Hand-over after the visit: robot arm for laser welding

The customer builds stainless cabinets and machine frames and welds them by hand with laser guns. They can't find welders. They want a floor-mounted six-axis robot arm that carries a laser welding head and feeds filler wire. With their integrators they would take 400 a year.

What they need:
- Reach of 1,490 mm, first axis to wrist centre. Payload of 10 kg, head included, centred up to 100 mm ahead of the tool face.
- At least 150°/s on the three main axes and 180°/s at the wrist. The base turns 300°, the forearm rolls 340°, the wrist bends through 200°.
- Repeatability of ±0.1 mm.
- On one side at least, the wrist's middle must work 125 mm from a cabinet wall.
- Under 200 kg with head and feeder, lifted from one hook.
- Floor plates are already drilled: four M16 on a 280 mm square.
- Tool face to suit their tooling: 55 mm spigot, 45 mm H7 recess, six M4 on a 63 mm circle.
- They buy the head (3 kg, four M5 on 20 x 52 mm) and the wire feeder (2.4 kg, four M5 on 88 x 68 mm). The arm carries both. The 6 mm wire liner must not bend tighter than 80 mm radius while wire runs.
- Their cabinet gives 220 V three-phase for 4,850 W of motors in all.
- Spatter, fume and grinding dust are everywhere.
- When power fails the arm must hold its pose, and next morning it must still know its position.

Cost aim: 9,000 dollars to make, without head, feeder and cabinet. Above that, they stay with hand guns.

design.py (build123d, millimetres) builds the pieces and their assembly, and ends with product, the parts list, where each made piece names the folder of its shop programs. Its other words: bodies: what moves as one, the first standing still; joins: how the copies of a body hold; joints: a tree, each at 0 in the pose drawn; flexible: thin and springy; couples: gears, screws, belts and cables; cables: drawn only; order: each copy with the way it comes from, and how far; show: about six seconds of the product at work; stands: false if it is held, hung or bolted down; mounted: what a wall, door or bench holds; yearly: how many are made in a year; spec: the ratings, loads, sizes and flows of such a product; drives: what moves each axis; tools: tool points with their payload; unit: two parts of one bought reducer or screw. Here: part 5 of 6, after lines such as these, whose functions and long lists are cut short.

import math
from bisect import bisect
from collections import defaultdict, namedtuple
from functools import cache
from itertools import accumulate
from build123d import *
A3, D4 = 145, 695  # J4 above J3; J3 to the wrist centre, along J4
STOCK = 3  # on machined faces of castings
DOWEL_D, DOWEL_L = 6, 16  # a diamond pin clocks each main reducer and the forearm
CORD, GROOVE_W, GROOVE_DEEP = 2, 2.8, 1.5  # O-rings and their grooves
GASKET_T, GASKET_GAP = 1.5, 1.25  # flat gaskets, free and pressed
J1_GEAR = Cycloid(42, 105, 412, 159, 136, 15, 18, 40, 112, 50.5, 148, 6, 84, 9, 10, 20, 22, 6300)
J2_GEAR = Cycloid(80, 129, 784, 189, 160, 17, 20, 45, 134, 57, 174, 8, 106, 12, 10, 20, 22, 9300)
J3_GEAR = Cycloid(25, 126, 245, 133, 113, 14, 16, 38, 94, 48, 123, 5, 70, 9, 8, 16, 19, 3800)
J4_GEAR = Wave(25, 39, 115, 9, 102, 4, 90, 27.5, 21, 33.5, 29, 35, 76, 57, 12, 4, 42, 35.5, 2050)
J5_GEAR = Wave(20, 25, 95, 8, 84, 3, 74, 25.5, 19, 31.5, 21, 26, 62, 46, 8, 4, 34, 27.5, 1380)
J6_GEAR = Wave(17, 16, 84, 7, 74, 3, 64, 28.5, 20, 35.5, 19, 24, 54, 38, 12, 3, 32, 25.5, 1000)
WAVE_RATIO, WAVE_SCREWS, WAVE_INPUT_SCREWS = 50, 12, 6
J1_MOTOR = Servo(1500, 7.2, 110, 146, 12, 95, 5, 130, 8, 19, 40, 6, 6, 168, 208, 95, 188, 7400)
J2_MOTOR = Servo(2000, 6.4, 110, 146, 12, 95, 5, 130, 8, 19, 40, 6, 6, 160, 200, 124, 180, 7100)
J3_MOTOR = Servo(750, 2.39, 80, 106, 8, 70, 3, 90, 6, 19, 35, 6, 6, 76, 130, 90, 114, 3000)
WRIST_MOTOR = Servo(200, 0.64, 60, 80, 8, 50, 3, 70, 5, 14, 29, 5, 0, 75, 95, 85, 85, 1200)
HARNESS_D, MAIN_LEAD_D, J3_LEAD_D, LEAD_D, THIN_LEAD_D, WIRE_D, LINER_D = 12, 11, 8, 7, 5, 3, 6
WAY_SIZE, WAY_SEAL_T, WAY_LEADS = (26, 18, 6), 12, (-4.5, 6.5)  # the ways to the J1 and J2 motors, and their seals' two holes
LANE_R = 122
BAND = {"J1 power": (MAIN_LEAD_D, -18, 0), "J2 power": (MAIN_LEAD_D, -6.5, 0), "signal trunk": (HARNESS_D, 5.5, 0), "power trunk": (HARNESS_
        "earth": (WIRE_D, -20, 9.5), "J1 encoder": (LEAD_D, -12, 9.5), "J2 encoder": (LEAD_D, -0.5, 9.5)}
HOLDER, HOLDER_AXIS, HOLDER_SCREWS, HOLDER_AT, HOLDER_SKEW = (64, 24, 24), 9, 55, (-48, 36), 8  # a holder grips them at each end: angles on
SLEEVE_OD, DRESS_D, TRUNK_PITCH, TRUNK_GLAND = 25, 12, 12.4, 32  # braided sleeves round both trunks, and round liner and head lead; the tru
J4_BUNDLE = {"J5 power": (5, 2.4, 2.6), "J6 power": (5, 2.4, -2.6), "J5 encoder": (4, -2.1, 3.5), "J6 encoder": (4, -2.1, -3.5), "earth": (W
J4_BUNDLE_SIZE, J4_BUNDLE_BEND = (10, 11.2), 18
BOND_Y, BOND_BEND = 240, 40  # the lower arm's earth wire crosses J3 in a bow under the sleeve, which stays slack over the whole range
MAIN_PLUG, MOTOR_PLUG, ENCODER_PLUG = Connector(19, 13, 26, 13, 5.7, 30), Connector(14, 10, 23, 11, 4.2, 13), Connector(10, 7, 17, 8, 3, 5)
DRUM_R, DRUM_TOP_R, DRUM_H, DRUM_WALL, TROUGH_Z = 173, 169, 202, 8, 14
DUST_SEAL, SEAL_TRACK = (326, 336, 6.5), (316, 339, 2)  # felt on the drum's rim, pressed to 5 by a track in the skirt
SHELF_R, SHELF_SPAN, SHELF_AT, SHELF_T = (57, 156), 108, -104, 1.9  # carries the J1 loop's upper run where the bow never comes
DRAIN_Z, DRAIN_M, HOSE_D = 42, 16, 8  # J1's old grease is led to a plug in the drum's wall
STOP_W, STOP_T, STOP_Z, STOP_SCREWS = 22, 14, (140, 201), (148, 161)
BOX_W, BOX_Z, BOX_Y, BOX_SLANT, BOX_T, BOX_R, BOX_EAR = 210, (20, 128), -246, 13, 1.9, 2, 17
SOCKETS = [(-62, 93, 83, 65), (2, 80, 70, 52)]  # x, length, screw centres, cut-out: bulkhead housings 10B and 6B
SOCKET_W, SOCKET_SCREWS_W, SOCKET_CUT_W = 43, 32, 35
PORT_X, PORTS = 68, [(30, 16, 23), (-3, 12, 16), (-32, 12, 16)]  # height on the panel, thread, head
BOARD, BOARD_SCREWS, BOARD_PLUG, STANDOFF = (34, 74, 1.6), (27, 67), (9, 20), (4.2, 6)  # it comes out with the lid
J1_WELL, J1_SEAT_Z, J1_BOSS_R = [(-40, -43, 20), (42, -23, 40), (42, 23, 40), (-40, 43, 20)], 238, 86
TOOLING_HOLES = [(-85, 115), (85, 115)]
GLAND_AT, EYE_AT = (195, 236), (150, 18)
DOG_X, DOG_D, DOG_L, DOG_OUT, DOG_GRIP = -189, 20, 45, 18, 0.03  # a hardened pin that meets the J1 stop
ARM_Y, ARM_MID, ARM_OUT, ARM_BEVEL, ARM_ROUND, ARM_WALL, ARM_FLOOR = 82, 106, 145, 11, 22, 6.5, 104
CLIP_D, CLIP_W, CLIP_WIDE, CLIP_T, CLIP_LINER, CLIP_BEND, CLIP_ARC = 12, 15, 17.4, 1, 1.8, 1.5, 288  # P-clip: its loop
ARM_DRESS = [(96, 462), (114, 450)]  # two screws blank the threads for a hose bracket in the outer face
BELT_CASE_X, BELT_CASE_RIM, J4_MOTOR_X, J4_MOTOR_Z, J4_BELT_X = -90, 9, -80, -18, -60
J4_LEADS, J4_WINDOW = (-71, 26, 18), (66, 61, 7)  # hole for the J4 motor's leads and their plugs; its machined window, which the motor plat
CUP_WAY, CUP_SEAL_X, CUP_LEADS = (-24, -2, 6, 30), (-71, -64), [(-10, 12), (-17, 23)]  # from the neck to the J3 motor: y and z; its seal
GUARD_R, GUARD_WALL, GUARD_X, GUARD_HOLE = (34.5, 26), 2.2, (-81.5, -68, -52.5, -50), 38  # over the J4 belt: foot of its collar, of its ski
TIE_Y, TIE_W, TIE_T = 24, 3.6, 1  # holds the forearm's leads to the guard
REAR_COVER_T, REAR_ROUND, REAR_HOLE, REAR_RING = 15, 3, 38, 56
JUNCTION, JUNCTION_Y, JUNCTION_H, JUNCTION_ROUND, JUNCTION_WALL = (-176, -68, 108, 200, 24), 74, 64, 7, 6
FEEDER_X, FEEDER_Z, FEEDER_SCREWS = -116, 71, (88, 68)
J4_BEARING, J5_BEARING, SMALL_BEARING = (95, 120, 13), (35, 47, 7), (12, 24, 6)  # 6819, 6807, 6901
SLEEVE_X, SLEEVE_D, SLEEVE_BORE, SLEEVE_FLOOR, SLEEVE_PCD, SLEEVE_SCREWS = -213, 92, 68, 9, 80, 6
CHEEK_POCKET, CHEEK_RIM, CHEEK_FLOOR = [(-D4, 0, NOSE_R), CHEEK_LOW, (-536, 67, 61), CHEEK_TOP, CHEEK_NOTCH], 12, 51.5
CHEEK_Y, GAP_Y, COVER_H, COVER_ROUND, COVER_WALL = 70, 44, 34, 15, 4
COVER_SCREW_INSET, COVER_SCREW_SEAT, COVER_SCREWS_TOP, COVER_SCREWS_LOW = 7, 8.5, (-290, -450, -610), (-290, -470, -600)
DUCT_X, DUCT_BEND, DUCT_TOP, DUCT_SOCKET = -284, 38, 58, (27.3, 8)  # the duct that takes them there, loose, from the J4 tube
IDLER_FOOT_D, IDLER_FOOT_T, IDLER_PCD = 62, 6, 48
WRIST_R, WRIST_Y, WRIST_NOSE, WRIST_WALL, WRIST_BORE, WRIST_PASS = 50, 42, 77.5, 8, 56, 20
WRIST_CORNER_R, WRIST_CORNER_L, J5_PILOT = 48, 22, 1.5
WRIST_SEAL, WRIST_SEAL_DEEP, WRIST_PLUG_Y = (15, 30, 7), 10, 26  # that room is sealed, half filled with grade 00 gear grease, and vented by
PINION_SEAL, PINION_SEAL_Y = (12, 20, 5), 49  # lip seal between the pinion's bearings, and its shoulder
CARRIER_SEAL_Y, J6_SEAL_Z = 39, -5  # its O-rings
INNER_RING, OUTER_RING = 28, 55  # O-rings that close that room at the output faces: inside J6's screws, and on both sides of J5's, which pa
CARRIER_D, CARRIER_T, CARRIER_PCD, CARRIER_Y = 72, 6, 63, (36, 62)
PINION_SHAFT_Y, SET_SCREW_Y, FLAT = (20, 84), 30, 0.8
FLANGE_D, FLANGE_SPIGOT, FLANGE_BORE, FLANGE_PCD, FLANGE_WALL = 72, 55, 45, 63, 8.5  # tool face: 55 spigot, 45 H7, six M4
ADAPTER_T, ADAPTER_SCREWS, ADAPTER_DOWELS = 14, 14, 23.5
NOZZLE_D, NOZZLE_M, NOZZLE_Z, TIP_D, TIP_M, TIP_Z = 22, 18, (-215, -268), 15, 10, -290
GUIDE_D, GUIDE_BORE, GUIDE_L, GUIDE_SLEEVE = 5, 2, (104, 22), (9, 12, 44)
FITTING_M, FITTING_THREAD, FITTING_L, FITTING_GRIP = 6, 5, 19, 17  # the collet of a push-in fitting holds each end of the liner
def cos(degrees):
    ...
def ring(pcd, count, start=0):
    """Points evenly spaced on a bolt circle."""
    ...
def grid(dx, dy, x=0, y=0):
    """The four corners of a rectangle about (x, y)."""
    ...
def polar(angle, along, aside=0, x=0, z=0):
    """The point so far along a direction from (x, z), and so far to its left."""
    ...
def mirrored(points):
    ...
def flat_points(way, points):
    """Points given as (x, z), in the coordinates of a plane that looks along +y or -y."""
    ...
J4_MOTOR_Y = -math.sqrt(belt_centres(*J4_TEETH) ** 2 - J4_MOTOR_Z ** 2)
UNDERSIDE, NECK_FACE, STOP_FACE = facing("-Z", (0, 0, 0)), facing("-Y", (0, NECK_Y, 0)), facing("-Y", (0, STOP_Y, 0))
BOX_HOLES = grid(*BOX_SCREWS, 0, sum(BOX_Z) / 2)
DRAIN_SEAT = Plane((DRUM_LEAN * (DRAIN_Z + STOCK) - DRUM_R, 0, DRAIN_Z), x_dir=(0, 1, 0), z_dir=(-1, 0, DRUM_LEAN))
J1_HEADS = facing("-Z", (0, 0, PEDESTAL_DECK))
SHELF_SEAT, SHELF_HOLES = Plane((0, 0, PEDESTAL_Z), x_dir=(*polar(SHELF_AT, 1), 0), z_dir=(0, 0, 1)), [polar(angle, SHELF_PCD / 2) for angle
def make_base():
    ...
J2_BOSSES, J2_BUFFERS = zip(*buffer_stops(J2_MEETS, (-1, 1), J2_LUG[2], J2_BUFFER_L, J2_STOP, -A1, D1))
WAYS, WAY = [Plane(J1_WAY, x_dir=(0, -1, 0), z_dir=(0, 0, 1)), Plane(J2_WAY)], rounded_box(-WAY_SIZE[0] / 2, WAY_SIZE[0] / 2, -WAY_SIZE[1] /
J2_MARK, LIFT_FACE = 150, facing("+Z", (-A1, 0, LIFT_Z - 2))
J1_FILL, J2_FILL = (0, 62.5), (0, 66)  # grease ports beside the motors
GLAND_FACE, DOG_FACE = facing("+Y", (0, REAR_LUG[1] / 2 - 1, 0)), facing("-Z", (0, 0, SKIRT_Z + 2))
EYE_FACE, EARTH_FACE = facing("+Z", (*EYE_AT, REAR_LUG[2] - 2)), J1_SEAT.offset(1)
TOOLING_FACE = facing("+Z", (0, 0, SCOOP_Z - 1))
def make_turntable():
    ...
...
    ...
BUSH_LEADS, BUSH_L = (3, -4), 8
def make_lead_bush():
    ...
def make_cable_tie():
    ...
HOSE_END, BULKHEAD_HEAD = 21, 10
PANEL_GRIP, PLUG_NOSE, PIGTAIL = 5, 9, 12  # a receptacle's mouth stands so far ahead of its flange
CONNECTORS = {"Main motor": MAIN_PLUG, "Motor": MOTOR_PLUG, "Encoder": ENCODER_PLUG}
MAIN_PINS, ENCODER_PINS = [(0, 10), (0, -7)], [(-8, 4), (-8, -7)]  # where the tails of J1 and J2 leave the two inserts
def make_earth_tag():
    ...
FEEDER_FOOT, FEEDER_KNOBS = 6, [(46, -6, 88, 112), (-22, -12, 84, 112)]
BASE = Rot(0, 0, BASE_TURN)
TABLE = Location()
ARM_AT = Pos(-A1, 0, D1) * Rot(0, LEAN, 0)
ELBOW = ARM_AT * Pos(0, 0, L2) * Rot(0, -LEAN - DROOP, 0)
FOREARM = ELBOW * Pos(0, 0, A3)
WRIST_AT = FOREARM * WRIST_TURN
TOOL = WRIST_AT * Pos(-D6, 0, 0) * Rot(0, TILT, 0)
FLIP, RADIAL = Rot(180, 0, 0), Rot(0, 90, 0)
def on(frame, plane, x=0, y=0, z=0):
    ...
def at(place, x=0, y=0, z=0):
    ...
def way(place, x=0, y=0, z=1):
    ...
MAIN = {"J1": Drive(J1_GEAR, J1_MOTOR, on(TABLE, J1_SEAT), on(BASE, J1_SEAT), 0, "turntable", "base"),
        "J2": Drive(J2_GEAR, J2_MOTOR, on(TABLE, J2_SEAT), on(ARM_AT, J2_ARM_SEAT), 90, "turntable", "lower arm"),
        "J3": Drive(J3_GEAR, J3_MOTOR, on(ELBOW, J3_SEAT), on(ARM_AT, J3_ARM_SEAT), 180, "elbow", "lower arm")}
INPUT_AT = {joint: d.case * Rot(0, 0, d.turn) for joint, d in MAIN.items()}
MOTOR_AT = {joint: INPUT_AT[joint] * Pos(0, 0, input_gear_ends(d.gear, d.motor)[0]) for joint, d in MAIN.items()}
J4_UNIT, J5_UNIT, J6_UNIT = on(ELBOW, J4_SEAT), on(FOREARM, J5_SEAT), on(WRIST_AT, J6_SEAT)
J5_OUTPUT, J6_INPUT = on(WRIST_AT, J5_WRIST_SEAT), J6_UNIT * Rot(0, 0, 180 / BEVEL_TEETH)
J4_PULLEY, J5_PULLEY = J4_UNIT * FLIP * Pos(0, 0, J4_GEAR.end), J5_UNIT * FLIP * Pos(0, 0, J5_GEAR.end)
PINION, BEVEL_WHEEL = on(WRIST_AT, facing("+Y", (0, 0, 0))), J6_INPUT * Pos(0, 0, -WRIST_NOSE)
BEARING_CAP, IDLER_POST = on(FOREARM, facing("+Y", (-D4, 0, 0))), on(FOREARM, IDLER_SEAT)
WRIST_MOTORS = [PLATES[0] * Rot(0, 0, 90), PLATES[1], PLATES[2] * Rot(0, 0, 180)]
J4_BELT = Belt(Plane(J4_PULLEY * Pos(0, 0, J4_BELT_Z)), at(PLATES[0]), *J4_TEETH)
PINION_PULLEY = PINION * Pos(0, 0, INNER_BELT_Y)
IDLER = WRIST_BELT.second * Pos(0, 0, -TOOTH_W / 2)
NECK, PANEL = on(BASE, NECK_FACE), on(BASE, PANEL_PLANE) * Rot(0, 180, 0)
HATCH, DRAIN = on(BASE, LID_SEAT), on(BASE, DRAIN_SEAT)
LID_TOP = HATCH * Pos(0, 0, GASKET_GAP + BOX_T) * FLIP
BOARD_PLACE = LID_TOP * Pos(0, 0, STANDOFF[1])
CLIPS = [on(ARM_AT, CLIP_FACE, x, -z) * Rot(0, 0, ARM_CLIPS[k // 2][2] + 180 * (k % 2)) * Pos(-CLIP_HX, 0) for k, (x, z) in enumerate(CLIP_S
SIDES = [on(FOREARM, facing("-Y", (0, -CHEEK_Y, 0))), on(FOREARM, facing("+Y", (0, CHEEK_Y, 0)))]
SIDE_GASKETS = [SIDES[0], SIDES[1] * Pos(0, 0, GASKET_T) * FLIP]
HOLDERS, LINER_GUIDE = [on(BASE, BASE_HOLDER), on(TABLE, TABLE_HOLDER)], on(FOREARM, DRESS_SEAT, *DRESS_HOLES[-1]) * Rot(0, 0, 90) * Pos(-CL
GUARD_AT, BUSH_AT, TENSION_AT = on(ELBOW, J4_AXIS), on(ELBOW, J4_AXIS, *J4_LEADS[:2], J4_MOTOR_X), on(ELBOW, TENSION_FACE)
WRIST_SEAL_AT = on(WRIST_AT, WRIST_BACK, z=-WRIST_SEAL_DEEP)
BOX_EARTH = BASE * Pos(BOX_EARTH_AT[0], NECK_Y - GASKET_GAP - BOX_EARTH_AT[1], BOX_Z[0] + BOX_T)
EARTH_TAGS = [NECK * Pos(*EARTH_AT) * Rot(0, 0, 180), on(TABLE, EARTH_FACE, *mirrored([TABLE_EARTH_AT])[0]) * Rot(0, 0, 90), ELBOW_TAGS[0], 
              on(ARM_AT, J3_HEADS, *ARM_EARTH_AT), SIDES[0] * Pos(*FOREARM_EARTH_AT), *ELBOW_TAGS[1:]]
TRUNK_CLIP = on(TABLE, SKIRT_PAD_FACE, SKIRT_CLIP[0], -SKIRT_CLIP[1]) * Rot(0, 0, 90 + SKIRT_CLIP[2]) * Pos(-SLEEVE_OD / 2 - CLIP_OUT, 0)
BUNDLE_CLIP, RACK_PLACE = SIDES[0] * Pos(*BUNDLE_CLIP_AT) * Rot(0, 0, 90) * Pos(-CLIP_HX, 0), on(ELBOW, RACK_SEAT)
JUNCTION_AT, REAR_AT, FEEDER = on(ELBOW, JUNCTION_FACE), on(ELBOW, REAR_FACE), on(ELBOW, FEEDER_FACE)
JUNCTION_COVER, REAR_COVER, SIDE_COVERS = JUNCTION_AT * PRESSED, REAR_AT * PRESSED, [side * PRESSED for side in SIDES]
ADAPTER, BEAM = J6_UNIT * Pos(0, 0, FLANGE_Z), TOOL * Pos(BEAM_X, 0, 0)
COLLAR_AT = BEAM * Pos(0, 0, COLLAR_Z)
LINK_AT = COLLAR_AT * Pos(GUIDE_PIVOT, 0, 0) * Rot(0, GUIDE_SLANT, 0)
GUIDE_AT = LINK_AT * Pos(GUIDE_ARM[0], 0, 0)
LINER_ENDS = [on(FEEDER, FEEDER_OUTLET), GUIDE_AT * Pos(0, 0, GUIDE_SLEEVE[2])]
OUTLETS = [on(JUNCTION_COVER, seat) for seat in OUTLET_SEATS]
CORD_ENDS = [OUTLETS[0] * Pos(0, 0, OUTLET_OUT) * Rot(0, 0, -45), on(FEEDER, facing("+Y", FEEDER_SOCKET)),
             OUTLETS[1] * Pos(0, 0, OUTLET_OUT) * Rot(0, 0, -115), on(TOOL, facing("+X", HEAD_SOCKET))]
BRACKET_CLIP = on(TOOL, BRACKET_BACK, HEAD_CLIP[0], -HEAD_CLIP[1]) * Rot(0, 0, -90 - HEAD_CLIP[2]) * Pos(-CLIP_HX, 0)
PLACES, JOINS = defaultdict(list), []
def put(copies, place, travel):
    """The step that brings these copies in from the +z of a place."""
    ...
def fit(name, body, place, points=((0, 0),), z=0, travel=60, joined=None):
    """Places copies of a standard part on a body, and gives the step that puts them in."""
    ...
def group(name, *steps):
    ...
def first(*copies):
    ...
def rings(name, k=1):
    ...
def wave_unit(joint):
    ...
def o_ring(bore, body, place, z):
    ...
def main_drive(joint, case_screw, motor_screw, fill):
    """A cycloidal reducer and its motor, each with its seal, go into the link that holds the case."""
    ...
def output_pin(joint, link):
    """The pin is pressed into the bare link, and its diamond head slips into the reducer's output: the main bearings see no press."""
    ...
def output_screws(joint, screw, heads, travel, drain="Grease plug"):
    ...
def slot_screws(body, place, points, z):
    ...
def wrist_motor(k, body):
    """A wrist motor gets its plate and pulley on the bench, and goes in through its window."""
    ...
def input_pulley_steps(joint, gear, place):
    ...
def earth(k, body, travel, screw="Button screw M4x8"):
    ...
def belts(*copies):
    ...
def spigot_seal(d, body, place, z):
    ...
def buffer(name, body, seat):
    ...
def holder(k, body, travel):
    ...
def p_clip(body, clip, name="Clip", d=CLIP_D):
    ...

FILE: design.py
def pin_pair(face, points):
    """A round dowel in the head's bracket, and a diamond pin that gives along the line to it."""
    pressed = ("Head bracket-1", "press")
    return [fit("Dowel 4x10", "flange", on(TOOL, face, *points[0]), z=-5, joined=pressed),
            fit("Diamond pin 4x10", "flange", on(TOOL, face, *points[1]) * Rot(0, 0, 90), z=-5, joined=pressed)]


def in_line(name, socket, pins):
    """Mated connectors on short tails behind an insert."""
    places = [(SOCKETS[socket][0] + x, -y) for x, y in pins]
    z = INSERT_BACK + PIGTAIL + CONNECTORS[name].receptacle - PANEL_GRIP
    return [put([fit(f"{name} {half}", "base", PANEL * FLIP, [place], z)["put"][0] for half in ("receptacle", "plug")], PANEL * FLIP, 60) for place in places]


ON_FLAT, CLIP_LEGS, WASHER_T, ROOT_SCREWS = SMALL_BEARING[0] / 2 - FLAT, 2 * CLIP_T + 0.2, 1.6, on(FOREARM, ROOT_HEADS)
SOCKET_HOLES = [hole for x, _, centres, _ in SOCKETS for hole in grid(SOCKET_SCREWS_W, centres, x)]
ORDER = [
    first("Base-1"),
    output_pin("J1", "Base-1"),
    put("Dust seal-1", BASE, 20),
    fit("Drain bulkhead", "base", DRAIN, travel=40),
    fit("Grease plug", "base", DRAIN, z=BULKHEAD_HEAD, travel=20),
    put("J1 stop-1", on(BASE, STOP_FACE), 40),
    fit("Screw M6x25", "base", on(BASE, STOP_FACE), [(0, z) for z in STOP_SCREWS], STOP_T),
    *holder(0, "base", 220),
    put("Harness shelf-1", BASE, 40),
    fit("Button screw M4x8", "base", on(BASE, SHELF_SEAT), SHELF_HOLES, SHELF_T),
    group("turntable", first("Turntable-1"),
          {"put": fit("Way seal", "turntable", WAYS[0].location, joined=("Turntable-1", "press"))["put"], "from": [0, 0, -1], "travel": 90},
          {"put": fit("Way seal", "turntable", WAYS[1].location, joined=("Turntable-1", "press"))["put"], "path": [[0, 0, 45], [0, -100, 0]]},
          *main_drive("J1", "Screw M6x30", "Screw M8x25", J1_FILL),
          put("J1 dog-1", on(TABLE, DOG_FACE), 60),
          *holder(1, "turntable", 80),
          *(step for seat in J2_BUFFERS for step in buffer("J2 buffer", "turntable", on(TABLE, seat))),
          fit("Trunk gland", "turntable", on(TABLE, GLAND_FACE), flat_points("+Y", [GLAND_AT]), travel=150),
          *p_clip("turntable", TRUNK_CLIP, "Sleeve clip", SLEEVE_OD),
          fit("Set screw M8x10", "turntable", on(TABLE, TOOLING_FACE), TOOLING_HOLES, -0.5, 30),
          *earth(1, "turntable", 60),
          put("Eye bolt-1", on(TABLE, EYE_FACE), 60),
          put("Lifting eye-1", on(TABLE, LIFT_FACE), 60)),
    put("@turntable", TABLE, 120),
    *output_screws("J1", "Screw M10x35", on(BASE, J1_HEADS), 220, "Drain fitting"),
    *main_drive("J2", "Screw M8x35", "Screw M8x25", J2_FILL),
    group("lower arm", first("Lower arm-1"), output_pin("J2", "Lower arm-1"), output_pin("J3", "Lower arm-1")),
    put("@lower arm", MAIN["J2"].output, 160),
    *output_screws("J2", "Screw M10x35", on(ARM_AT, J2_HEADS), 90),

    group("elbow", first("Elbow-1"),
          {"put": ["Cup seal-1"], "path": [way(ELBOW, 45, 0, 0), way(ELBOW, 0, -60, 0)]},
          *main_drive("J3", "Screw M5x25", "Screw M6x20", J3_FILL),
          *(step for seat in J3_BUFFERS for step in buffer("J3 buffer", "elbow", on(ELBOW, seat))),
          put(wave_unit("J4"), J4_UNIT, 150),
          fit("Screw M4x16", "elbow", J4_UNIT, ring(J4_GEAR.pcd, WAVE_SCREWS), J4_GEAR.flange, 120),
          group("J4 sleeve", first("J4 sleeve-1"), fit("Dowel 6x16", "forearm", J4_UNIT, [SLEEVE_DOWEL], SLEEVE_TOP - DOWEL_L / 2, joined=("J4 sleeve-1", "press"))),
          put("@J4 sleeve", J4_UNIT, 100),
          fit("Screw M4x14", "forearm", J4_UNIT, ring(J4_GEAR.out_pcd, J4_GEAR.out_n), J4_GEAR.out_z + SLEEVE_FLOOR, 100),
          put("J4 tube-1", J4_UNIT, 170),
          put(rings("J4 bearing"), J4_UNIT, 40),
          *input_pulley_steps("J4", J4_GEAR, J4_PULLEY),
          *wrist_motor(0, "elbow"),
          fit("Screw M3x20", "elbow", TENSION_AT, TENSION_HOLES),
          *belts("J4 belt-1"),
          put("Lead bush-1", GUARD_AT, 50),
          put("Belt guard-1", GUARD_AT, 60),
          fit("Screw M4x55", "elbow", GUARD_AT, GUARD_HOLES, GUARD_X[3], 70),
          {"put": ["Cable tie-1"], "in_place": "tied"}),
    put("@elbow", MAIN["J3"].output * FLIP, 120),
    *output_screws("J3", "Screw M8x30", on(ARM_AT, J3_HEADS), 90),
    *earth(4, "lower arm", 60),
    *(step for clip in CLIPS for step in p_clip("lower arm", clip)),
    fit("Button screw M5x10", "lower arm", on(ARM_AT, ARM_FACE), flat_points("+Y", ARM_DRESS)),

    put("Forearm-1", J4_UNIT, 60),
    fit("Washer M6", "forearm", ROOT_SCREWS, SLEEVE_HOLES, travel=D4 - 130),
    fit("Screw M6x30", "forearm", ROOT_SCREWS, SLEEVE_HOLES, WASHER_T, D4 - 130),  # tightened through the fork with a long hexagon bit
    {"put": ["Lead duct-1"], "path": [way(FOREARM, -DUCT_SOCKET[1] - 1, 0, 0), way(FOREARM, 0, 0, -14), way(FOREARM, -D4, 0, 0)]},
    {"put": ["Lead seal-1"], "path": [way(FOREARM, 0, 0, 25), way(FOREARM, -48, 0, 0), way(FOREARM, 0, -110, 0)]},
    put(wave_unit("J5"), SIDES[0], 70),
    fit("Screw M3x14", "forearm", J5_UNIT * FLIP, ring(J5_GEAR.pcd, WAVE_SCREWS)),
    group("wrist housing", first("Wrist housing-1"),  # grease keeps the rings in their grooves
          *(o_ring(bore, "wrist", on(WRIST_AT, J5_OUTPUT_FACE), CORD / 2 - GROOVE_DEEP) for bore in (INNER_RING, OUTER_RING))),
    {"put": ["@wrist housing"], "path": [way(FOREARM, 0, J5_PILOT + 0.2, 0), way(FOREARM, -160, 0, 0)]},
    fit("Screw M4x12", "wrist", on(WRIST_AT, WRIST_FLOOR), ring(J5_GEAR.out_pcd, J5_GEAR.out_n), travel=130),
    group("J6 reducer", first(*wave_unit("J6")), spigot_seal(J6_GEAR.body, "wrist", J6_UNIT, J6_SEAL_Z), put("Bevel wheel-1", BEVEL_WHEEL * FLIP, 30),
          fit("Screw M3x8", "J6 input", BEVEL_WHEEL * FLIP, ring(J6_GEAR.in_pcd, WAVE_INPUT_SCREWS), PULLEY_WEB - J6_INPUT_S)),
    put("@J6 reducer", J6_UNIT, 90),
    fit("Screw M3x12", "wrist", J6_UNIT, ring(J6_GEAR.pcd, WAVE_SCREWS), J6_GEAR.flange),
    group("pinion", first("Pinion carrier-1"), spigot_seal(WRIST_BORE, "wrist", PINION, CARRIER_SEAL_Y), put("Pinion seal-1", PINION * FLIP, 30),  # its lip is packed with grease
          put(rings("Bearing", 1), PINION * FLIP, 20), put("Pinion shaft-1", PINION, 60), put(rings("Bearing", 2), PINION, 40),  # the second bearing is pressed on both rings
          fit("Mesh shim", "J6 pinion", PINION * FLIP, z=-CARRIER_Y[0], travel=30), put("Bevel pinion-1", PINION * FLIP, 30),
          fit("Set screw M4x6", "J6 pinion", PINION * Pos(0, 0, SET_SCREW_Y) * RADIAL, z=ON_FLAT + 6)),
    put("@pinion", PINION, 80),
    fit("Screw M3x8", "wrist", PINION, CARRIER_HOLES, WRIST_Y + CARRIER_T - CARRIER_SUNK),
    put(rings("J5 bearing"), PINION, 50),
    put("Bearing cap-1", PINION, 50),
    fit("Screw M3x14", "forearm", BEARING_CAP, ring(J5_GEAR.pcd, 6), CHEEK_FLOOR + J5_GEAR.flange),
    fit("Spacer ring", "J6 pinion", PINION, z=CARRIER_Y[1]),
    put("Pinion pulley-1", PINION, 40),
    fit("Set screw M4x8", "J6 pinion", PINION_PULLEY * Pos(0, 0, PULLEY_SCREW_Z) * RADIAL, z=ON_FLAT + 8, travel=30),
    put("Idler post-1", IDLER_POST, 50),
    *slot_screws("forearm", IDLER_POST, IDLER_HOLES, IDLER_FOOT_T),
    group("idler", first("Idler pulley-1"), put(rings("Bearing", 3), IDLER * FLIP, 20), fit("Idler spacer", "forearm", IDLER, z=SMALL_BEARING[2], travel=30),
          put(rings("Bearing", 4), IDLER, 20)),  # pressed on both rings, until the inner one meets the spacer
    put("@idler", IDLER, 40),
    fit("Large washer M5", "forearm", IDLER_POST, z=POST_TOP),
    fit("Button screw M5x10", "forearm", IDLER_POST, z=POST_TOP + 1.2),
    *input_pulley_steps("J5", J5_GEAR, J5_PULLEY),
    *wrist_motor(1, "forearm"),
    *wrist_motor(2, "forearm"),
    *earth(5, "forearm", 40),
    *p_clip("forearm", BUNDLE_CLIP),
    *belts("J5 belt-1", "J6 wrist belt-1", "J6 motor belt-1"),
    put(rings("Tube bearing"), WRIST_SEAL_AT, 30),
    group("flange", first("Tool flange-1"), o_ring(INNER_RING, "flange", J6_UNIT * FLIP, CORD / 2 - GROOVE_DEEP - J6_GEAR.out_z), put("J6 tube-1", J6_UNIT * FLIP, 20),
          fit("Diamond pin 4x10", "flange", ADAPTER * Pos(*FLANGE_DOWEL) * Rot(0, 0, 90), z=-5, joined=("Tool flange-1", "press"))),
    put("@flange", J6_UNIT, 180),
    fit("Screw M3x12", "flange", J6_UNIT, ring(J6_GEAR.out_pcd, J6_GEAR.out_n), J6_GEAR.out_z + FLANGE_WALL),
    put("Wrist seal-1", WRIST_SEAL_AT, 30),
    fit("Grease plug", "wrist", on(WRIST_AT, WRIST_PLUG_FACE), WRIST_PLUGS_AT[:1], travel=30),
    fit("Relief plug", "wrist", on(WRIST_AT, WRIST_PLUG_FACE), WRIST_PLUGS_AT[1:], travel=30),

    *earth(0, "base", 40),
    put("Box gasket-1", NECK, 40),
    group("connector box", first("Connector box-1"),
          {"put": fit("Clinch nut M4", "base", PANEL * FLIP, SOCKET_HOLES, BOX_T, joined=("Connector box-1", "press"))["put"], "path": [way(PANEL, 0, 0, -5), way(NECK, 0, 0, -90)]},
          fit("Clinch nut M4", "base", BOX_EARTH * FLIP, z=BOX_T, travel=20, joined=("Connector box-1", "press")),
          fit("Clinch nut M4", "base", HATCH * FLIP, LID_HOLES, BOX_T, 10, ("Connector box-1", "press")),
          *({"put": step["put"], "path": [way(BASE, 0, 0, 12), way(NECK, 0, 0, -90)]} for step in earth(3, "base", 12, "Button screw M4x6")),
          put(["Power socket-1", "Power insert-1"], PANEL, 50), put(["Signal socket-1", "Signal insert-1"], PANEL, 50),
          fit("Button screw M4x8", "base", PANEL, SOCKET_HOLES, SOCKET_FLANGE),
          *in_line("Main motor", 0, MAIN_PINS), *in_line("Encoder", 1, ENCODER_PINS),
          *(step for y, d, _ in PORTS for step in (fit(f"Round socket M{d}", "base", PANEL, [(PORT_X, y)]), fit(f"Panel nut M{d}", "base", PANEL * FLIP, [(PORT_X, -y)], BOX_T, 20)))),
    put("@connector box", NECK, 60),
    fit("Button screw M4x12", "base", NECK, BOX_HOLES, GASKET_GAP + BOX_T, 110),
    group("battery lid", first("Battery lid-1"), put("Lid gasket-1", LID_TOP, 20),
          {"put": fit("Standoff M3x6", "base", LID_TOP, grid(*BOARD_SCREWS), joined=("Battery lid-1", "press"))["put"], "from": way(HATCH), "travel": 20},
          put("Battery board-1", LID_TOP, 20), fit("Screw M3x6", "base", BOARD_PLACE, grid(*BOARD_SCREWS), BOARD[2])),
    put("@battery lid", HATCH, 50),
    fit("Button screw M4x8", "base", HATCH, LID_HOLES, GASKET_GAP + BOX_T),
    *(step for k in (2, 6, 7) for step in earth(k, "elbow", 70)),
    put("Connector bracket-1", JUNCTION_AT, 40),
    fit("Screw M3x8", "elbow", RACK_PLACE, RACK_HOLES, BOX_T),
    *(step for name in ("Motor", "Encoder") for wall, places in [(on(RACK_PLACE, RACK_WALL), RACK_PLACES[CONNECTORS[name]])] for step in (
        put(fit(f"{name} receptacle", "elbow", wall, places, joined=("Connector bracket-1", "snap"))["put"], wall * FLIP, 15), fit(f"{name} plug", "elbow", wall, places, travel=20))),
    put("Junction gasket-1", JUNCTION_AT, 50),
    group("junction cover", first("Junction cover-1"), fit("Trunk gland", "elbow", JUNCTION_COVER, mirrored([JUNCTION_GLAND]), JUNCTION_H),
          fit("Earth gland", "elbow", JUNCTION_COVER, mirrored([BOND_GLAND]), JUNCTION_H),
          *(step for outlet in OUTLETS for step in ({"put": fit("Rear socket M12", "elbow", outlet)["put"], "path": [way(outlet, 0, 0, -20), way(JUNCTION_AT, 0, 0, -70)]},
                                                    fit("Panel nut M12", "elbow", outlet, travel=20)))),
    put("@junction cover", JUNCTION_AT, 90),
    fit("Screw M4x16", "elbow", JUNCTION_COVER, JUNCTION_HOLES, JUNCTION_SEAT, 90),
    put("Rear gasket-1", REAR_AT, 40),
    put("Rear cover-1", REAR_AT, 40),
    fit("Screw M4x20", "elbow", REAR_COVER, REAR_HOLES, REAR_COVER_T - REAR_SUNK),
    put("Hole plug-1", REAR_AT, 20),
    *(step for k, (side, cover) in enumerate(zip((-1, 1), ("Left cover-1", "Right cover-1"))) for step in (
        put(f"Side gasket-{k + 1}", SIDES[k], 60), put(cover, SIDES[k], 60), fit("Screw M4x16", "forearm", SIDE_COVERS[k], side_cover(side)[1], COVER_SCREW_SEAT),
        put(f"Wrist cap-{k + 1}", SIDES[k], 30))),
    *p_clip("forearm", LINER_GUIDE),
    fit("Button screw M4x6", "forearm", on(FOREARM, ROOT_TAB_FACE), travel=20),

    put("Wire feeder-1", FEEDER, 40),
    put(["Feeder knob-1", "Feeder knob-2"], FEEDER, 30),
    fit("Liner fitting", "elbow", LINER_ENDS[0], travel=20),
    fit("Screw M5x16", "elbow", FEEDER, grid(*FEEDER_SCREWS), FEEDER_FOOT, 130),
    *(fit("Angled plug M12", "elbow", end, travel=20) for end in CORD_ENDS[:3]),
    group("bracket", first("Head bracket-1"), *pin_pair(BRACKET_FOOT, ADAPTER_PINS), *pin_pair(BRACKET_BACK, HEAD_PINS),
          put("Tool adapter-1", ADAPTER * FLIP, 30), fit("Screw M6x20", "flange", ADAPTER * FLIP, ADAPTER_HOLES, -ADAPTER_RECESS)),
    put("@bracket", ADAPTER, 40),
    fit("Screw M4x20", "flange", ADAPTER, FLANGE_HOLES, ADAPTER_T),
    put(["Laser head-1", "Head cone-1"], on(TOOL, BRACKET_BACK), 100),
    fit("Screw M5x30", "flange", on(TOOL, BRACKET_FACE), BRACKET_HOLES),
    *p_clip("flange", BRACKET_CLIP),
    fit("Angled plug M12", "flange", CORD_ENDS[3], travel=12),
    put("Nozzle tube-1", BEAM * FLIP, 30),
    put("Guide collar-1", BEAM * FLIP, 110),
    fit("Screw M4x12", "flange", COLLAR_AT * Rot(0, -90, 0), z=NOZZLE_D / 2 + 12),
    put("Nozzle tip-1", BEAM * FLIP, 30),
    group("wire guide", first("Wire guide-1"), put("Liner socket-1", GUIDE_AT, 30), fit("Liner fitting", "flange", LINER_ENDS[1], travel=20), put("Guide link-1", GUIDE_AT * FLIP, 120),
          fit("Set screw M3x5", "flange", GUIDE_AT * RADIAL, z=GUIDE_D / 2 + 5)),
    put("@wire guide", on(LINK_AT, GUIDE_LINK_FACE), 50),
    fit("Screw M5x16", "flange", on(LINK_AT, GUIDE_LINK_FACE))]

# Inner rings sit on k5 seats, which are drawn at their nominal size
# The reducers locate J4 and J5 along their axes; the outer rings of the two support bearings slide in their seats.
JOINS += [["J4 tube-1", "J4 sleeve-1", "snap"], ["J6 tube-1", "Tool flange-1", "press"], ["Tube bearing outer ring-1", "Wrist housing-1", "press"], ["Pinion seal-1", "Pinion carrier-1", "press"], ["J1 dog-1", "Turntable-1", "press"],
          ["J4 bearing inner ring-1", "J4 sleeve-1", "press"], ["J5 bearing inner ring-1", "Pinion carrier-1", "press"],
          *([f"Bearing outer ring-{k}", seat, "press"] for k, seat in enumerate(["Pinion carrier-1"] * 2 + ["Idler pulley-1"] * 2, 1)),
          *([f"Bearing inner ring-{k}", seat, "press"] for k, seat in enumerate(["Pinion shaft-1"] * 2 + ["Idler post-1"] * 2, 1)),
          ["Wrist cap-1", "Left cover-1", "snap"], ["Wrist cap-2", "Right cover-1", "snap"], ["Liner socket-1", "Wire guide-1", "solder"],
          ["Hole plug-1", "Rear cover-1", "snap"], ["Dust seal-1", "Base-1", "glue"], ["Lead seal-1", "Forearm-1", "press"], ["Wrist seal-1", "Wrist housing-1", "press"],
          ["Lead bush-1", "Elbow-1", "press"], ["Cup seal-1", "Elbow-1", "press"], ["Lead duct-1", "Lead seal-1", "press"], ["Cable tie-1", "Belt guard-1", "tie"]]

# ================================================================ Harness
def stations(*legs):
    """Points and headings along corners, given leg by leg as (body, frame, points, bend radius); a corner's arc shrinks to fit between its neighbours."""
    corners = [(body, Vector(at(frame, *point)), radius) for body, frame, points, radius in legs for point in points]
    runs = [b[1] - a[1] for a, b in zip(corners, corners[1:])]
    ways = [run.normalized() for run in runs]
    half = [0, *(math.tan(math.radians(a.get_angle(b)) / 2) for a, b in zip(ways, ways[1:])), 0]
    line = [(corners[0][0], corners[0][1], ways[0])]
    for k, (body, corner, radius) in enumerate(corners[1:-1], 1):
        radius = min(radius, *(runs[i].length / (half[i] + half[i + 1] + 1e-9) for i in (k - 1, k)))
        before, after = ways[k - 1], ways[k]
        middle = corner + (after - before).normalized() * (radius * (math.hypot(1, half[k]) - 1)) if half[k] > 0.5 else None
        line += [(body, corner - before * (radius * half[k]), before), (body, middle, (before + after).normalized()), (body, corner + after * (radius * half[k]), after)]
    return [s for s in line if s[1] is not None] + [(corners[-1][0], corners[-1][1], ways[-1])]


def cable(d, finish, line):
    kept = [s for s, previous in zip(line, [None, *line]) if not previous or (s[1] - previous[1]).length > 1.5]
    return {"d": d, "finish": finish, "through": [[body, [round(v, 2) for v in point], [round(v, 4) for v in heading]] for body, point, heading in kept]}


def route(d, finish, *legs):
    return cable(d, finish, stations(*legs))


def strand(line, side, place, last=None):
    """One lead of a bundle, at its place beside the bundle's line: along side, and square to it. The lay turns evenly, to end along last."""
    side, before, sides = Vector(side), line[0][2], []
    for _, _, heading in line:
        side, before = side - (before + heading) * (side.dot(heading) / (1 + before.dot(heading))), heading
        sides.append(side)
    runs = [0, *accumulate((b[1] - a[1]).length for a, b in zip(line, line[1:]))]
    twist = math.degrees(math.atan2(side.cross(before).dot(Vector(last)), side.dot(Vector(last)))) if last else 0
    return [(body, point + side * u + side.cross(heading) * v, heading) for (body, point, heading), side, run in zip(line, sides, runs) for u, v in [polar(twist * run / runs[-1], *place)]]


def backward(line):
    return [(body, point, -heading) for body, point, heading in line[::-1]]


def leaving(line, run, radius):
    """The leg that runs straight on from the end of a line."""
    body, point, heading = line[-1]
    return body, TABLE, [point, point + heading * run], radius


def entering(line, run, radius):
    body, point, heading = line[0]
    return body, TABLE, [point - heading * run, point], radius


def clipped(body, clip, radius, *runs, d=CLIP_D):
    """The leg through a P-clip."""
    return body, clip, [(0, run, d / 2 + CLIP_LINER + CLIP_T) for run in runs], radius


BEND_RATIO, LANE_STEP, WIDE = 3.3, 30, 200
TRUNK_BEND, THIN_BEND, WIRE_BEND, SLEEVE_BEND = (BEND_RATIO * d for d in (HARNESS_D, THIN_LEAD_D, WIRE_D, SLEEVE_OD))
LOW_LANE, HIGH_LANE, SPARE_LANE = TROUGH_Z + HOLDER_AXIS, J1_SEAT_Z - STOCK - HOLDER_AXIS, 124
EARTH, TAG_END = "green and yellow plastic", (-16, 0, 1.9)


def lane(z, *angles):
    return [(*polar(angle, LANE_R / cos(LANE_STEP / 2)), z) for angle in angles]


def held(k, body, *runs):
    return body, HOLDERS[k], [(0, run, HOLDER_AXIS) for run in runs], WIDE


def tagged(body, k, run):
    """The leg into an earth tag."""
    return body, EARTH_TAGS[k], [(TAG_END[0] - run, *TAG_END[1:]), TAG_END], WIRE_BEND


# Behind the window the cables lie bunched in a spare loop, so that the connector box draws off by 150 mm with its inserts wired.
BUNCHED = {"J1 power": (-13, 9.5), "J2 power": (-6.5, 0), "signal trunk": (5.5, 0), "power trunk": (12.5, 10.5), "earth": (-16, 16.5), "J1 encoder": (-4, 12), "J2 encoder": (3, 10)}

SPARE_LOOP = stations(("base", BASE, lane(LOW_LANE, -95, -119), WIDE), ("base", BASE, [*lane(LOW_LANE, -162), *lane(SPARE_LANE, -162), (-83, -80, SPARE_LANE)], 50))
# From holder to holder they lie round the pedestal and turn up in a bow of 101 mm radius, which rolls half as far as J1 turns; none bends under 7.5 diameters.
BOW = [polar(77, 124), polar(145, 140)]
ROLLING_LOOP = stations(held(0, "base", -17, 12, 175), ("base", TABLE, [(*point, LOW_LANE) for point in (polar(52, 127), *BOW)], WIDE),
                        ("turntable", TABLE, [(*point, HIGH_LANE) for point in BOW[::-1]], WIDE), held(1, "turntable", -28, -12, 12))


def through_base(name, socket, pin, runs, corners):
    """From a pin of a socket's insert, or from its plug behind that, through the window and both loops to the turntable's holder."""
    (d, *place), x = BAND[name], SOCKETS[socket][0] + pin[0]
    u, v = BUNCHED[name]
    spare = backward(strand(SPARE_LOOP, Vector(0, 0, 1).cross(SPARE_LOOP[0][2]), (u, -v)))
    kind = (MAIN_PLUG, ENCODER_PLUG)[socket]
    start = INSERT_BACK + (PIGTAIL + kind.receptacle + kind.plug) * name.startswith("J")
    head = stations(("base", PANEL, [(x, pin[1], -start), (x, pin[1], -start - runs[0])], BEND_RATIO * d), ("base", BASE, corners, BEND_RATIO * d), entering(spare, runs[1], BEND_RATIO * d))
    return head + spare + strand(ROLLING_LOOP, way(HOLDERS[0], 1, 0, 0), place)


def main_lead(name, line, run, before, heights, after):
    """The power or encoder lead of J1 or J2: on through the seal of its way to the motor. Its plug at the base passes that way."""
    d, bend, signal = BAND[name][0], BEND_RATIO * BAND[name][0], name.endswith("encoder")
    return cable(d, "black rubber", line + stations(leaving(line, run, bend), ("turntable", TABLE, before, bend),
                                                    ("turntable", WAYS[name.startswith("J2")].location, [(WAY_LEADS[signal], 0, z) for z in heights], bend), ("turntable", TABLE, after, bend)))


# Outside, both trunks lie in one sleeve. It is clipped to the skirt, so that only 530 mm to the lower arm are free, and these stay above the base.
TRUNK_GLANDS = [on(TABLE, GLAND_FACE, *mirrored([GLAND_AT])[0]), JUNCTION_COVER * Pos(*mirrored([JUNCTION_GLAND])[0], JUNCTION_H)]
GLAND_TOP = GLAND_SIZES[TRUNK_GLAND][1]
J2_SLEEVE = stations(("turntable", TRUNK_GLANDS[0], [(0, 0, GLAND_TOP), (0, 0, 66)], SLEEVE_BEND), ("turntable", TABLE, [(112, 192, 228)], SLEEVE_BEND),
                     clipped("turntable", TRUNK_CLIP, SLEEVE_BEND, -26, -9, 9, 32, d=SLEEVE_OD), ("turntable", TABLE, [(-262, 240, 268)], SLEEVE_BEND),
                     ("lower arm", ARM_AT, [(-14, 262, -8), (98, 172, 64), (101, 136, 104)], SLEEVE_BEND))
J3_SLEEVE = stations(("lower arm", ARM_AT, [(32, 136, 582), (6, 270, 650)], SLEEVE_BEND), ("elbow", TRUNK_GLANDS[1], [(0, 0, 125), (0, 0, GLAND_TOP)], SLEEVE_BEND))
TRUNK_ENDS = [(0, side * TRUNK_PITCH / 2, 0) for side in (1, -1)]  # of the power and the signal trunk's jackets, in the elbow's gland


def trunk(k, line, run, corners):
    """The power (0) or the signal trunk: on from J1 out at the rear lug, round J2, up the lower arm, and round J3 into the junction cover."""
    side, across, (low, high) = 1 - 2 * k, way(ARM_AT, 1, 0, 0), CLIPS[k::2]
    place = (side * TRUNK_PITCH / 2, 0)
    round_j2 = strand(J2_SLEEVE, (0, 0, 1), place, across)
    round_j3 = backward(strand(backward(J3_SLEEVE), way(TRUNK_GLANDS[1], 0, 1, 0), place, across))
    lug = stations(leaving(line, run, TRUNK_BEND), ("turntable", TABLE, corners, TRUNK_BEND), entering(round_j2, 93, TRUNK_BEND))
    arm = stations(leaving(round_j2, 44, TRUNK_BEND), clipped("lower arm", low, TRUNK_BEND, side * 10, -side * 190), clipped("lower arm", high, TRUNK_BEND, side * 60, -side * 12), entering(round_j3, 34, TRUNK_BEND))
    return cable(HARNESS_D, "dark grey rubber", line + lug + round_j2 + arm + round_j3 + stations(leaving(round_j3, GLAND_TOP, TRUNK_BEND)))


RACK_FACE, SLOTS = on(RACK_PLACE, RACK_WALL), {"J3": 0, "J6": 1, "J5": 2, "J4": 3}


def tail(k, d, run, corners, end, finish="grey plastic"):
    """Cores of a trunk, from the end of its jacket to their receptacle, socket or tag, each of which passes the gland's hole."""
    x, y, _ = TRUNK_ENDS[k]
    return route(d, finish, ("elbow", TRUNK_GLANDS[1], [(x, y, 0), (x, y, -run)], BEND_RATIO * d), ("elbow", ELBOW, corners, BEND_RATIO * d), end)


def rack_tail(joint, k, run, corners, straight):
    kind, d = (MOTOR_PLUG, ENCODER_PLUG)[k], (4, 3)[k]
    place, rear = RACK_PLACES[kind][SLOTS[joint]], PANEL_GRIP - kind.receptacle
    return tail(k, d, run, corners, ("elbow", RACK_FACE, [(*place, rear - straight), (*place, rear)], BEND_RATIO * d))


def outlet_tail(k, run, corners, straight):
    rear = -JUNCTION_WALL - OUTLET_FLANGE
    return tail(1, WIRE_D, run, corners, ("elbow", OUTLETS[k], [(0, 0, rear - straight), (0, 0, rear)], WIRE_BEND))


def plugged(name, d, run):
    """The leg out of a lead's plug at the connector bracket."""
    kind = ENCODER_PLUG if name.endswith("encoder") else MOTOR_PLUG
    return "elbow", RACK_FACE, [(*RACK_PLACES[kind][SLOTS[name[:2]]], PANEL_GRIP + kind.plug + z) for z in (0, run)], BEND_RATIO * d


def j3_lead(k, run, before, xs, after):
    """Down the neck, and through the cup's seal to the J3 motor."""
    d = (J3_LEAD_D, THIN_LEAD_D)[k]
    return route(d, "black rubber", plugged(("J3 power", "J3 encoder")[k], d, run), ("elbow", ELBOW, [*before, *((x, *CUP_LEADS[k]) for x in xs), *after], BEND_RATIO * d))


def j4_lead(k, run, before, xs, height):
    """Round the guard's collar, along its skirt, and out through the bush to the J4 motor."""
    d, plug = (LEAD_D, THIN_LEAD_D)[k], (J4_MOTOR_X - WRIST_MOTOR.power_z, J4_MOTOR_Y + WRIST_PLUGS[1] * (1 - 2 * k))
    return route(d, "black rubber", plugged(("J4 power", "J4 encoder")[k], d, run),
                 ("elbow", FOREARM, [*before, *((x, J4_LEADS[0] + BUSH_LEADS[k], J4_LEADS[1]) for x in xs), (*plug, height), (*plug, J4_MOTOR_Z + WRIST_PLUGS[0])], BEND_RATIO * d))


# From the tie on the belt guard to the clip under the left cover nothing grips the forearm's leads: J4 twists them over 620 mm or more, about 300 degrees a metre.
OVER_GUARD, UNDER_COVER, LOOP_Z = GUARD_X[3] + J4_BUNDLE_SIZE[0] / 2, -CHEEK_Y - CLIP_D / 2 - CLIP_LINER - CLIP_T, 112
J4_LOOP = stations(("elbow", FOREARM, [(-82, 67, 0), (-82, 48, 0), (OVER_GUARD, 48, 0), (OVER_GUARD, 0, 0)], J4_BUNDLE_BEND), ("forearm", FOREARM, [(DUCT_X, 0, 0)], DUCT_BEND),
                   ("forearm", FOREARM, [(x, y, LOOP_Z) for x, y in ((DUCT_X, 0), (DUCT_X, -38), (-358, -38), (-358, UNDER_COVER), (-259, UNDER_COVER))], J4_BUNDLE_BEND),
                   clipped("forearm", BUNDLE_CLIP, J4_BUNDLE_BEND, -28, 10))


def through_j4(name, before, runs, corners, end, finish="black plastic"):
    (d, y, z), bend = J4_BUNDLE[name], BEND_RATIO * J4_BUNDLE[name][0]
    line = strand(J4_LOOP, way(FOREARM), (z, -y))
    return cable(d, finish, stations(*before, entering(line, runs[0], bend)) + line + stations(leaving(line, runs[1], bend), ("forearm", FOREARM, corners, bend), end))


def wrist_lead(name, runs, corners):
    """From its plug through J4, and back through the bridge's window to the J5 or J6 motor."""
    d, y = J4_BUNDLE[name][0], WRIST_PLUGS[1] * (1 if name.endswith("encoder") else -1)
    socket = [(WRIST_PLUGS[0] + x, y, -WRIST_MOTOR.power_z) for x in (runs[3], 0)]
    return through_j4(name, [plugged(name, d, runs[0])], runs[1:3], corners, ("forearm", WRIST_MOTORS[int(name[1]) - 4], socket, BEND_RATIO * d))


# The wire's liner and the head's lead run outside in one spatter-proof sleeve, which is clipped to the forearm, behind the head's sweep, and to the head's bracket.
# Its bow of 850 mm serves J4, that of 1,100 mm J5 and J6, and neither comes taut
LINER_PLACE, LEAD_PLACE = -2.6, 3
DRESS = stations(("elbow", LINER_ENDS[0], [(-LINER_PLACE, 0, z) for z in (44, 110)], WIDE), ("elbow", FOREARM, [(-295, 80, 245), (-155, 285, 340)], WIDE),
                 ("forearm", FOREARM, [(-380, 340, 80)], WIDE), clipped("forearm", LINER_GUIDE, WIDE, 135, 9, -9, -100), ("forearm", FOREARM, [(-690, 280, 90)], WIDE),
                 ("wrist", FOREARM, [(-645, 380, -125), (-575, 200, -290)], WIDE), clipped("flange", BRACKET_CLIP, WIDE, 100, 9, -9))
LINER, HEAD_LEAD = (strand(DRESS, way(LINER_ENDS[0], 1, 0, 0), (place, 0), way(BRACKET_CLIP)) for place in (LINER_PLACE, LEAD_PLACE))

# The leads to the forearm pass through the loop of the J4 belt: to change it, their plugs are pulled at the connector bracket and drawn back through the barrel.
CABLES = [
    trunk(0, through_base("power trunk", 0, (-4, 23), (23, 26), [(-65, -152, 95)]), 31, [(98, -27, 236)]),
    trunk(1, through_base("signal trunk", 1, (-6, 18), (37, 29), [(-24, -158, 97)]), 20, [(116, -14, 208)]),
    main_lead("J1 power", through_base("J1 power", 0, MAIN_PINS[0], (16, 26), [(-57, -134, 90)]), 21, [], (-42, 22), [(74, -15, 330), (70, -6, 353)]),
    main_lead("J1 encoder", through_base("J1 encoder", 1, ENCODER_PINS[0], (19, 9), [(-29, -123, 74)]), 15, [], (-49, 23), [(75, -28, 332), (64, -25, 430), (66, -11, 452)]),
    main_lead("J2 power", through_base("J2 power", 0, MAIN_PINS[1], (18, 39), [(-35, -132, 74)]), 16, [(114, -45, 234), (80, -64, 227), (-2, -105, 252), (-59, -77, 259), (-104, -33, 269)],
              (-15, 55), [(-155, -83, 371), (-150, -120, 367)]),
    main_lead("J2 encoder", through_base("J2 encoder", 1, ENCODER_PINS[1], (18, 18), [(-32, -129, 63)]), 12, [(110, -35, 211), (74, -94, 222), (0, -118, 239), (-72, -90, 244), (-99, -50, 250), (-108, -44, 292)],
              (-11, 37), [(-138, -149, 364), (-150, -174, 367)]),
    *(route(d, "black rubber", ("base", PANEL, [(SOCKETS[k][0] + x, y, -INSERT_BACK - z) for z in (0, PIGTAIL)], WIDE))  # their tails at the inserts
      for k, d, pins in ((0, MAIN_LEAD_D, MAIN_PINS), (1, LEAD_D, ENCODER_PINS)) for x, y in pins),
    cable(SLEEVE_OD, "grey plastic", J2_SLEEVE),
    cable(SLEEVE_OD, "grey plastic", J3_SLEEVE),
    rack_tail("J3", 0, 10, [(-155, 114, 111)], 1),
    rack_tail("J6", 0, 12, [(-170, 111, 141)], 8),
    rack_tail("J5", 0, 10, [(-140, 114, 182)], 34),
    rack_tail("J4", 0, 27, [(-160, 121, 180)], 12),
    rack_tail("J3", 1, 8, [(-154, 121, 126)], 8),
    rack_tail("J6", 1, 10, [(-149, 127, 175)], 16),
    rack_tail("J5", 1, 13, [(-149, 130, 148)], 1),
    rack_tail("J4", 1, 14, [(-138, 133, 190)], 15),
    outlet_tail(0, 5, [], 13),
    outlet_tail(1, 18, [], 7),
    j3_lead(0, 20, [(-80, 51, 130), (-76, 15, 106), (-93, -1, 60)], (-95, -40), [(-48, -61, -4), (-42, -78, 5)]),
    j3_lead(1, 32, [(-78, 60, 136), (-70, 45, 128), (-72, 8, 106), (-79, -4, 97), (-87, -8, 66)], (-89, -47), [(-46, -88, 20), (-36, -107, 6)]),
    j4_lead(0, 17, [(-79, 48, 12), (-78, 17, 36), (-78, -6, 39), (-54, -48, 40)], (-68, -106), 35),
    j4_lead(1, 28, [(-75, 55, 14), (-72, 40, 18), (-71, 20, 33), (-70, -2, 39), (-55, -49, 30)], (-52, -108), 28),
    wrist_lead("J5 power", (21, 8, 11, 16), [(-334, -70, 71), (-360, -44, 75), (-383, -39, 76)]),
    wrist_lead("J5 encoder", (29, 4, 7, 13), [(-325, -69, 88), (-355, -49, 98), (-381, -40, 99)]),
    wrist_lead("J6 power", (23, 3, 15, 17), [(-337, -67, 64), (-359, -46, 66), (-378, -39, 68)]),
    wrist_lead("J6 encoder", (29, 5, 18, 11), [(-336, -77, 79), (-353, -41, 92), (-377, -38, 96)]),
    route(THIN_LEAD_D, "black rubber", ("elbow", CORD_ENDS[0], [ANGLED_END, (55, *ANGLED_END[1:])], THIN_BEND), ("elbow", CORD_ENDS[1], [(43, *ANGLED_END[1:]), ANGLED_END], THIN_BEND)),  # feeder
    route(WIRE_D, "red plastic", ("base", BOARD_PLACE, [(*BOARD_PLUG, BOARD[2]), (*BOARD_PLUG, 19)], 10),  # battery, with slack to draw the lid out
          ("base", BASE, [(-76, -218, 119), (80, -218, 119), (80, -218, 88), (42, -226, 86)], 12), ("base", PANEL, [(SOCKETS[1][0] + 16.5, 15, -18)], 10)),
    route(WIRE_D, EARTH, ("base", PANEL, [(-75, -26, -INSERT_BACK), (-75, -26, -34)], WIRE_BEND),  # the base's earth, with a loop that lets the box draw off
          ("base", BASE, [(-30, -232, 34), (66, -230, 28), (66, -197, 29)], WIRE_BEND), tagged("base", 0, 12)),
    route(WIRE_D, EARTH, ("base", PANEL, [(-66, -26, -INSERT_BACK)], 10), ("base", EARTH_TAGS[3], [(-40, -6, 13), (-30, -2, 5), TAG_END], 10)),
    *(cable(WIRE_D, EARTH, line + stations(leaving(line, 9, WIRE_BEND), tagged("turntable", 1, -1))) for line in [through_base("earth", 0, (10, 26), (40, 21), [(-47, -129, 90)])]),
    tail(0, WIRE_D, 6, [(-162, 105, 150)], tagged("elbow", 2, 13), EARTH),
    route(WIRE_D, EARTH, ("elbow", EARTH_TAGS[6], [TAG_END, (-28, *TAG_END[1:])], WIRE_BEND), ("elbow", ELBOW, [(-160, 108, 153), (BOND_GLAND[0], 126, BOND_GLAND[1])], WIRE_BEND),
          ("elbow", ELBOW, [(BOND_GLAND[0], BOND_Y, BOND_GLAND[1])], BOND_BEND), ("lower arm", EARTH_TAGS[4], [(-27, 0, BOND_Y - ARM_FLOOR)], BOND_BEND), tagged("lower arm", 4, 11)),
    through_j4("earth", [("elbow", EARTH_TAGS[7], [TAG_END, (-27, *TAG_END[1:])], WIRE_BEND), ("elbow", ELBOW, [(-162, 109, 169), (-120, 111, 165), (-82, 107, 153)], WIRE_BEND)],
               (10, 18), [], tagged("forearm", 5, 9), EARTH),
    route(HOSE_D, "clear", ("base", on(BASE, J1_HEADS), [(0, 0, HOSE_END)], 40), ("base", DRAIN, [(0, 0, DRAIN_SEAT.origin.X), (0, 0, -HOSE_END - 3)], 40)),
    cable(DRESS_D, "black plastic", DRESS),
    cable(LINER_D, "black plastic", stations(("elbow", LINER_ENDS[0], [(0, 0, FITTING_L - FITTING_GRIP), (0, 0, FITTING_L)], WIDE)) + LINER
          + stations(leaving(LINER, 27, WIDE), ("flange", LINER_ENDS[1], [(0, 0, FITTING_L + z) for z in (27, 0, -FITTING_GRIP)], WIDE))),
    cable(THIN_LEAD_D, "black rubber", stations(("elbow", CORD_ENDS[2], [ANGLED_END, (58, *ANGLED_END[1:])], THIN_BEND), ("elbow", FOREARM, [(-197, -7, 108)], THIN_BEND), entering(HEAD_LEAD, 1, THIN_BEND))
          + HEAD_LEAD + stations(leaving(HEAD_LEAD, 22, THIN_BEND), ("flange", TOOL, [(-72, 70, -72)], THIN_BEND), ("flange", CORD_ENDS[3], [(40, *ANGLED_END[1:]), ANGLED_END], THIN_BEND))),
    *(route(4, "grey plastic", ("base", PANEL, [(PORT_X, y, -9), (PORT_X, y, -26), (SOCKETS[1][0] + 16.5, 0.5 * y + 8, -17)], 14)) for y, _, _ in PORTS)]  # user sockets

if __name__ == "__main__":
    assembly = Compound(children=[
        BASE * make_base(),  # Base-1
        TABLE * make_turntable(),  # Turntable-1
        ARM_AT * make_lower_arm(),  # Lower arm-1
        ELBOW * make_elbow(),  # Elbow-1
        FOREARM * make_forearm(),  # Forearm-1
        WRIST_AT * make_wrist_housing(),  # Wrist housing-1
        J6_UNIT * make_tool_flange(),  # Tool flange-1
        SIDE_COVERS[0] * make_left_cover(),  # Left cover-1
        SIDE_COVERS[1] * make_right_cover(),  # Right cover-1
        *[side * Pos(-D4, 0, CAP_Z) * make_wrist_cap() for side in SIDE_COVERS],  # Wrist cap
        *[place * make_side_gasket() for place in SIDE_GASKETS],  # Side gasket
        REAR_COVER * make_rear_cover(),  # Rear cover-1
        REAR_AT * make_rear_gasket(),  # Rear gasket-1
        JUNCTION_COVER * make_junction_cover(),  # Junction cover-1
        JUNCTION_AT * make_junction_gasket(),  # Junction gasket-1
        Pos(0, 0, DRUM_H) * make_ring(*DUST_SEAL),  # Dust seal-1
        on(BASE, STOP_FACE) * make_j1_stop(),  # J1 stop-1
        on(TABLE, DOG_FACE, DOG_X, 0, DOG_OUT - DOG_L) * make_dowel(DOG_D, DOG_L),  # J1 dog-1
        on(TABLE, EYE_FACE) * make_eye_bolt(8),  # Eye bolt-1
        on(TABLE, LIFT_FACE) * Rot(0, 0, 90) * make_eye_bolt(12),  # Lifting eye-1
        on(BASE, PANEL_PLANE) * make_connector_box(),  # Connector box-1
        NECK * make_box_gasket(),  # Box gasket-1
        HATCH * make_lid_gasket(),  # Lid gasket-1
        LID_TOP * make_battery_lid(),  # Battery lid-1
        BOARD_PLACE * make_battery_board(),  # Battery board-1
        *[place * make_earth_tag() for place in EARTH_TAGS],  # Earth tag
        REAR_COVER * Pos(0, 0, REAR_COVER_T + 3) * make_hole_plug(),  # Hole plug-1
        FOREARM * make_lead_seal(),  # Lead seal-1
        FOREARM * make_lead_duct(),  # Lead duct-1
        ELBOW * make_cup_seal(),  # Cup seal-1
        on(BASE, SHELF_SEAT) * make_harness_shelf(),  # Harness shelf-1
        BUSH_AT * make_lead_bush(),  # Lead bush-1
        WRIST_SEAL_AT * Pos(0, 0, WRIST_SEAL[2]) * FLIP * make_lip_seal(*WRIST_SEAL),  # Wrist seal-1
        PINION * Pos(0, 0, PINION_SEAL_Y) * FLIP * make_lip_seal(*PINION_SEAL),  # Pinion seal-1
        PANEL * Pos(SOCKETS[0][0], 0) * make_socket_housing(SOCKETS[0]),  # Power socket-1
        PANEL * Pos(SOCKETS[0][0], 0) * make_power_insert(),  # Power insert-1
        PANEL * Pos(SOCKETS[1][0], 0) * make_socket_housing(SOCKETS[1]),  # Signal socket-1
        PANEL * Pos(SOCKETS[1][0], 0) * make_signal_insert(),  # Signal insert-1
        RACK_PLACE * make_connector_bracket(),  # Connector bracket-1

        MAIN["J1"].case * cycloid_case(J1_GEAR),  # J1 reducer case-1
        MAIN["J1"].output * cycloid_output(J1_GEAR),  # J1 reducer output-1
        INPUT_AT["J1"] * cycloid_input(J1_GEAR, J1_MOTOR),  # J1 input gear-1
        MOTOR_AT["J1"] * servo_body(J1_MOTOR),  # J1 motor-1
        MOTOR_AT["J1"] * servo_shaft(J1_MOTOR),  # J1 motor shaft-1
        MAIN["J2"].case * cycloid_case(J2_GEAR),  # J2 reducer case-1
        MAIN["J2"].output * cycloid_output(J2_GEAR),  # J2 reducer output-1
        INPUT_AT["J2"] * cycloid_input(J2_GEAR, J2_MOTOR),  # J2 input gear-1
        MOTOR_AT["J2"] * servo_body(J2_MOTOR),  # J2 motor-1
        MOTOR_AT["J2"] * servo_shaft(J2_MOTOR),  # J2 motor shaft-1
        MAIN["J3"].case * cycloid_case(J3_GEAR),  # J3 reducer case-1
        MAIN["J3"].output * cycloid_output(J3_GEAR),  # J3 reducer output-1
        INPUT_AT["J3"] * cycloid_input(J3_GEAR, J3_MOTOR),  # J3 input gear-1
        MOTOR_AT["J3"] * servo_body(J3_MOTOR),  # J3 motor-1
        MOTOR_AT["J3"] * servo_shaft(J3_MOTOR),  # J3 motor shaft-1

        J4_UNIT * wave_housing(J4_GEAR),  # J4 reducer housing-1
        J4_UNIT * wave_output(J4_GEAR),  # J4 reducer output-1
        J4_UNIT * wave_input(J4_GEAR),  # J4 wave generator-1
        J4_UNIT * make_j4_sleeve(),  # J4 sleeve-1
        J4_UNIT * make_j4_tube(),  # J4 tube-1
        J4_UNIT * Pos(0, 0, J4_BEARING_Z) * make_thin_bearing_ring(J4_BEARING, False),  # J4 bearing inner ring-1
        J4_UNIT * Pos(0, 0, J4_BEARING_Z) * make_thin_bearing_ring(J4_BEARING, True),  # J4 bearing outer ring-1
        J4_PULLEY * make_j4_pulley(),  # J4 pulley-1
        J4_BELT.place * make_belt(J4_BELT),  # J4 belt-1
        GUARD_AT * make_belt_guard(),  # Belt guard-1
        GUARD_AT * Pos(TIE_Y, 0) * make_cable_tie(),  # Cable tie-1
        J5_UNIT * wave_housing(J5_GEAR),  # J5 reducer housing-1
        J5_OUTPUT * wave_output(J5_GEAR),  # J5 reducer output-1
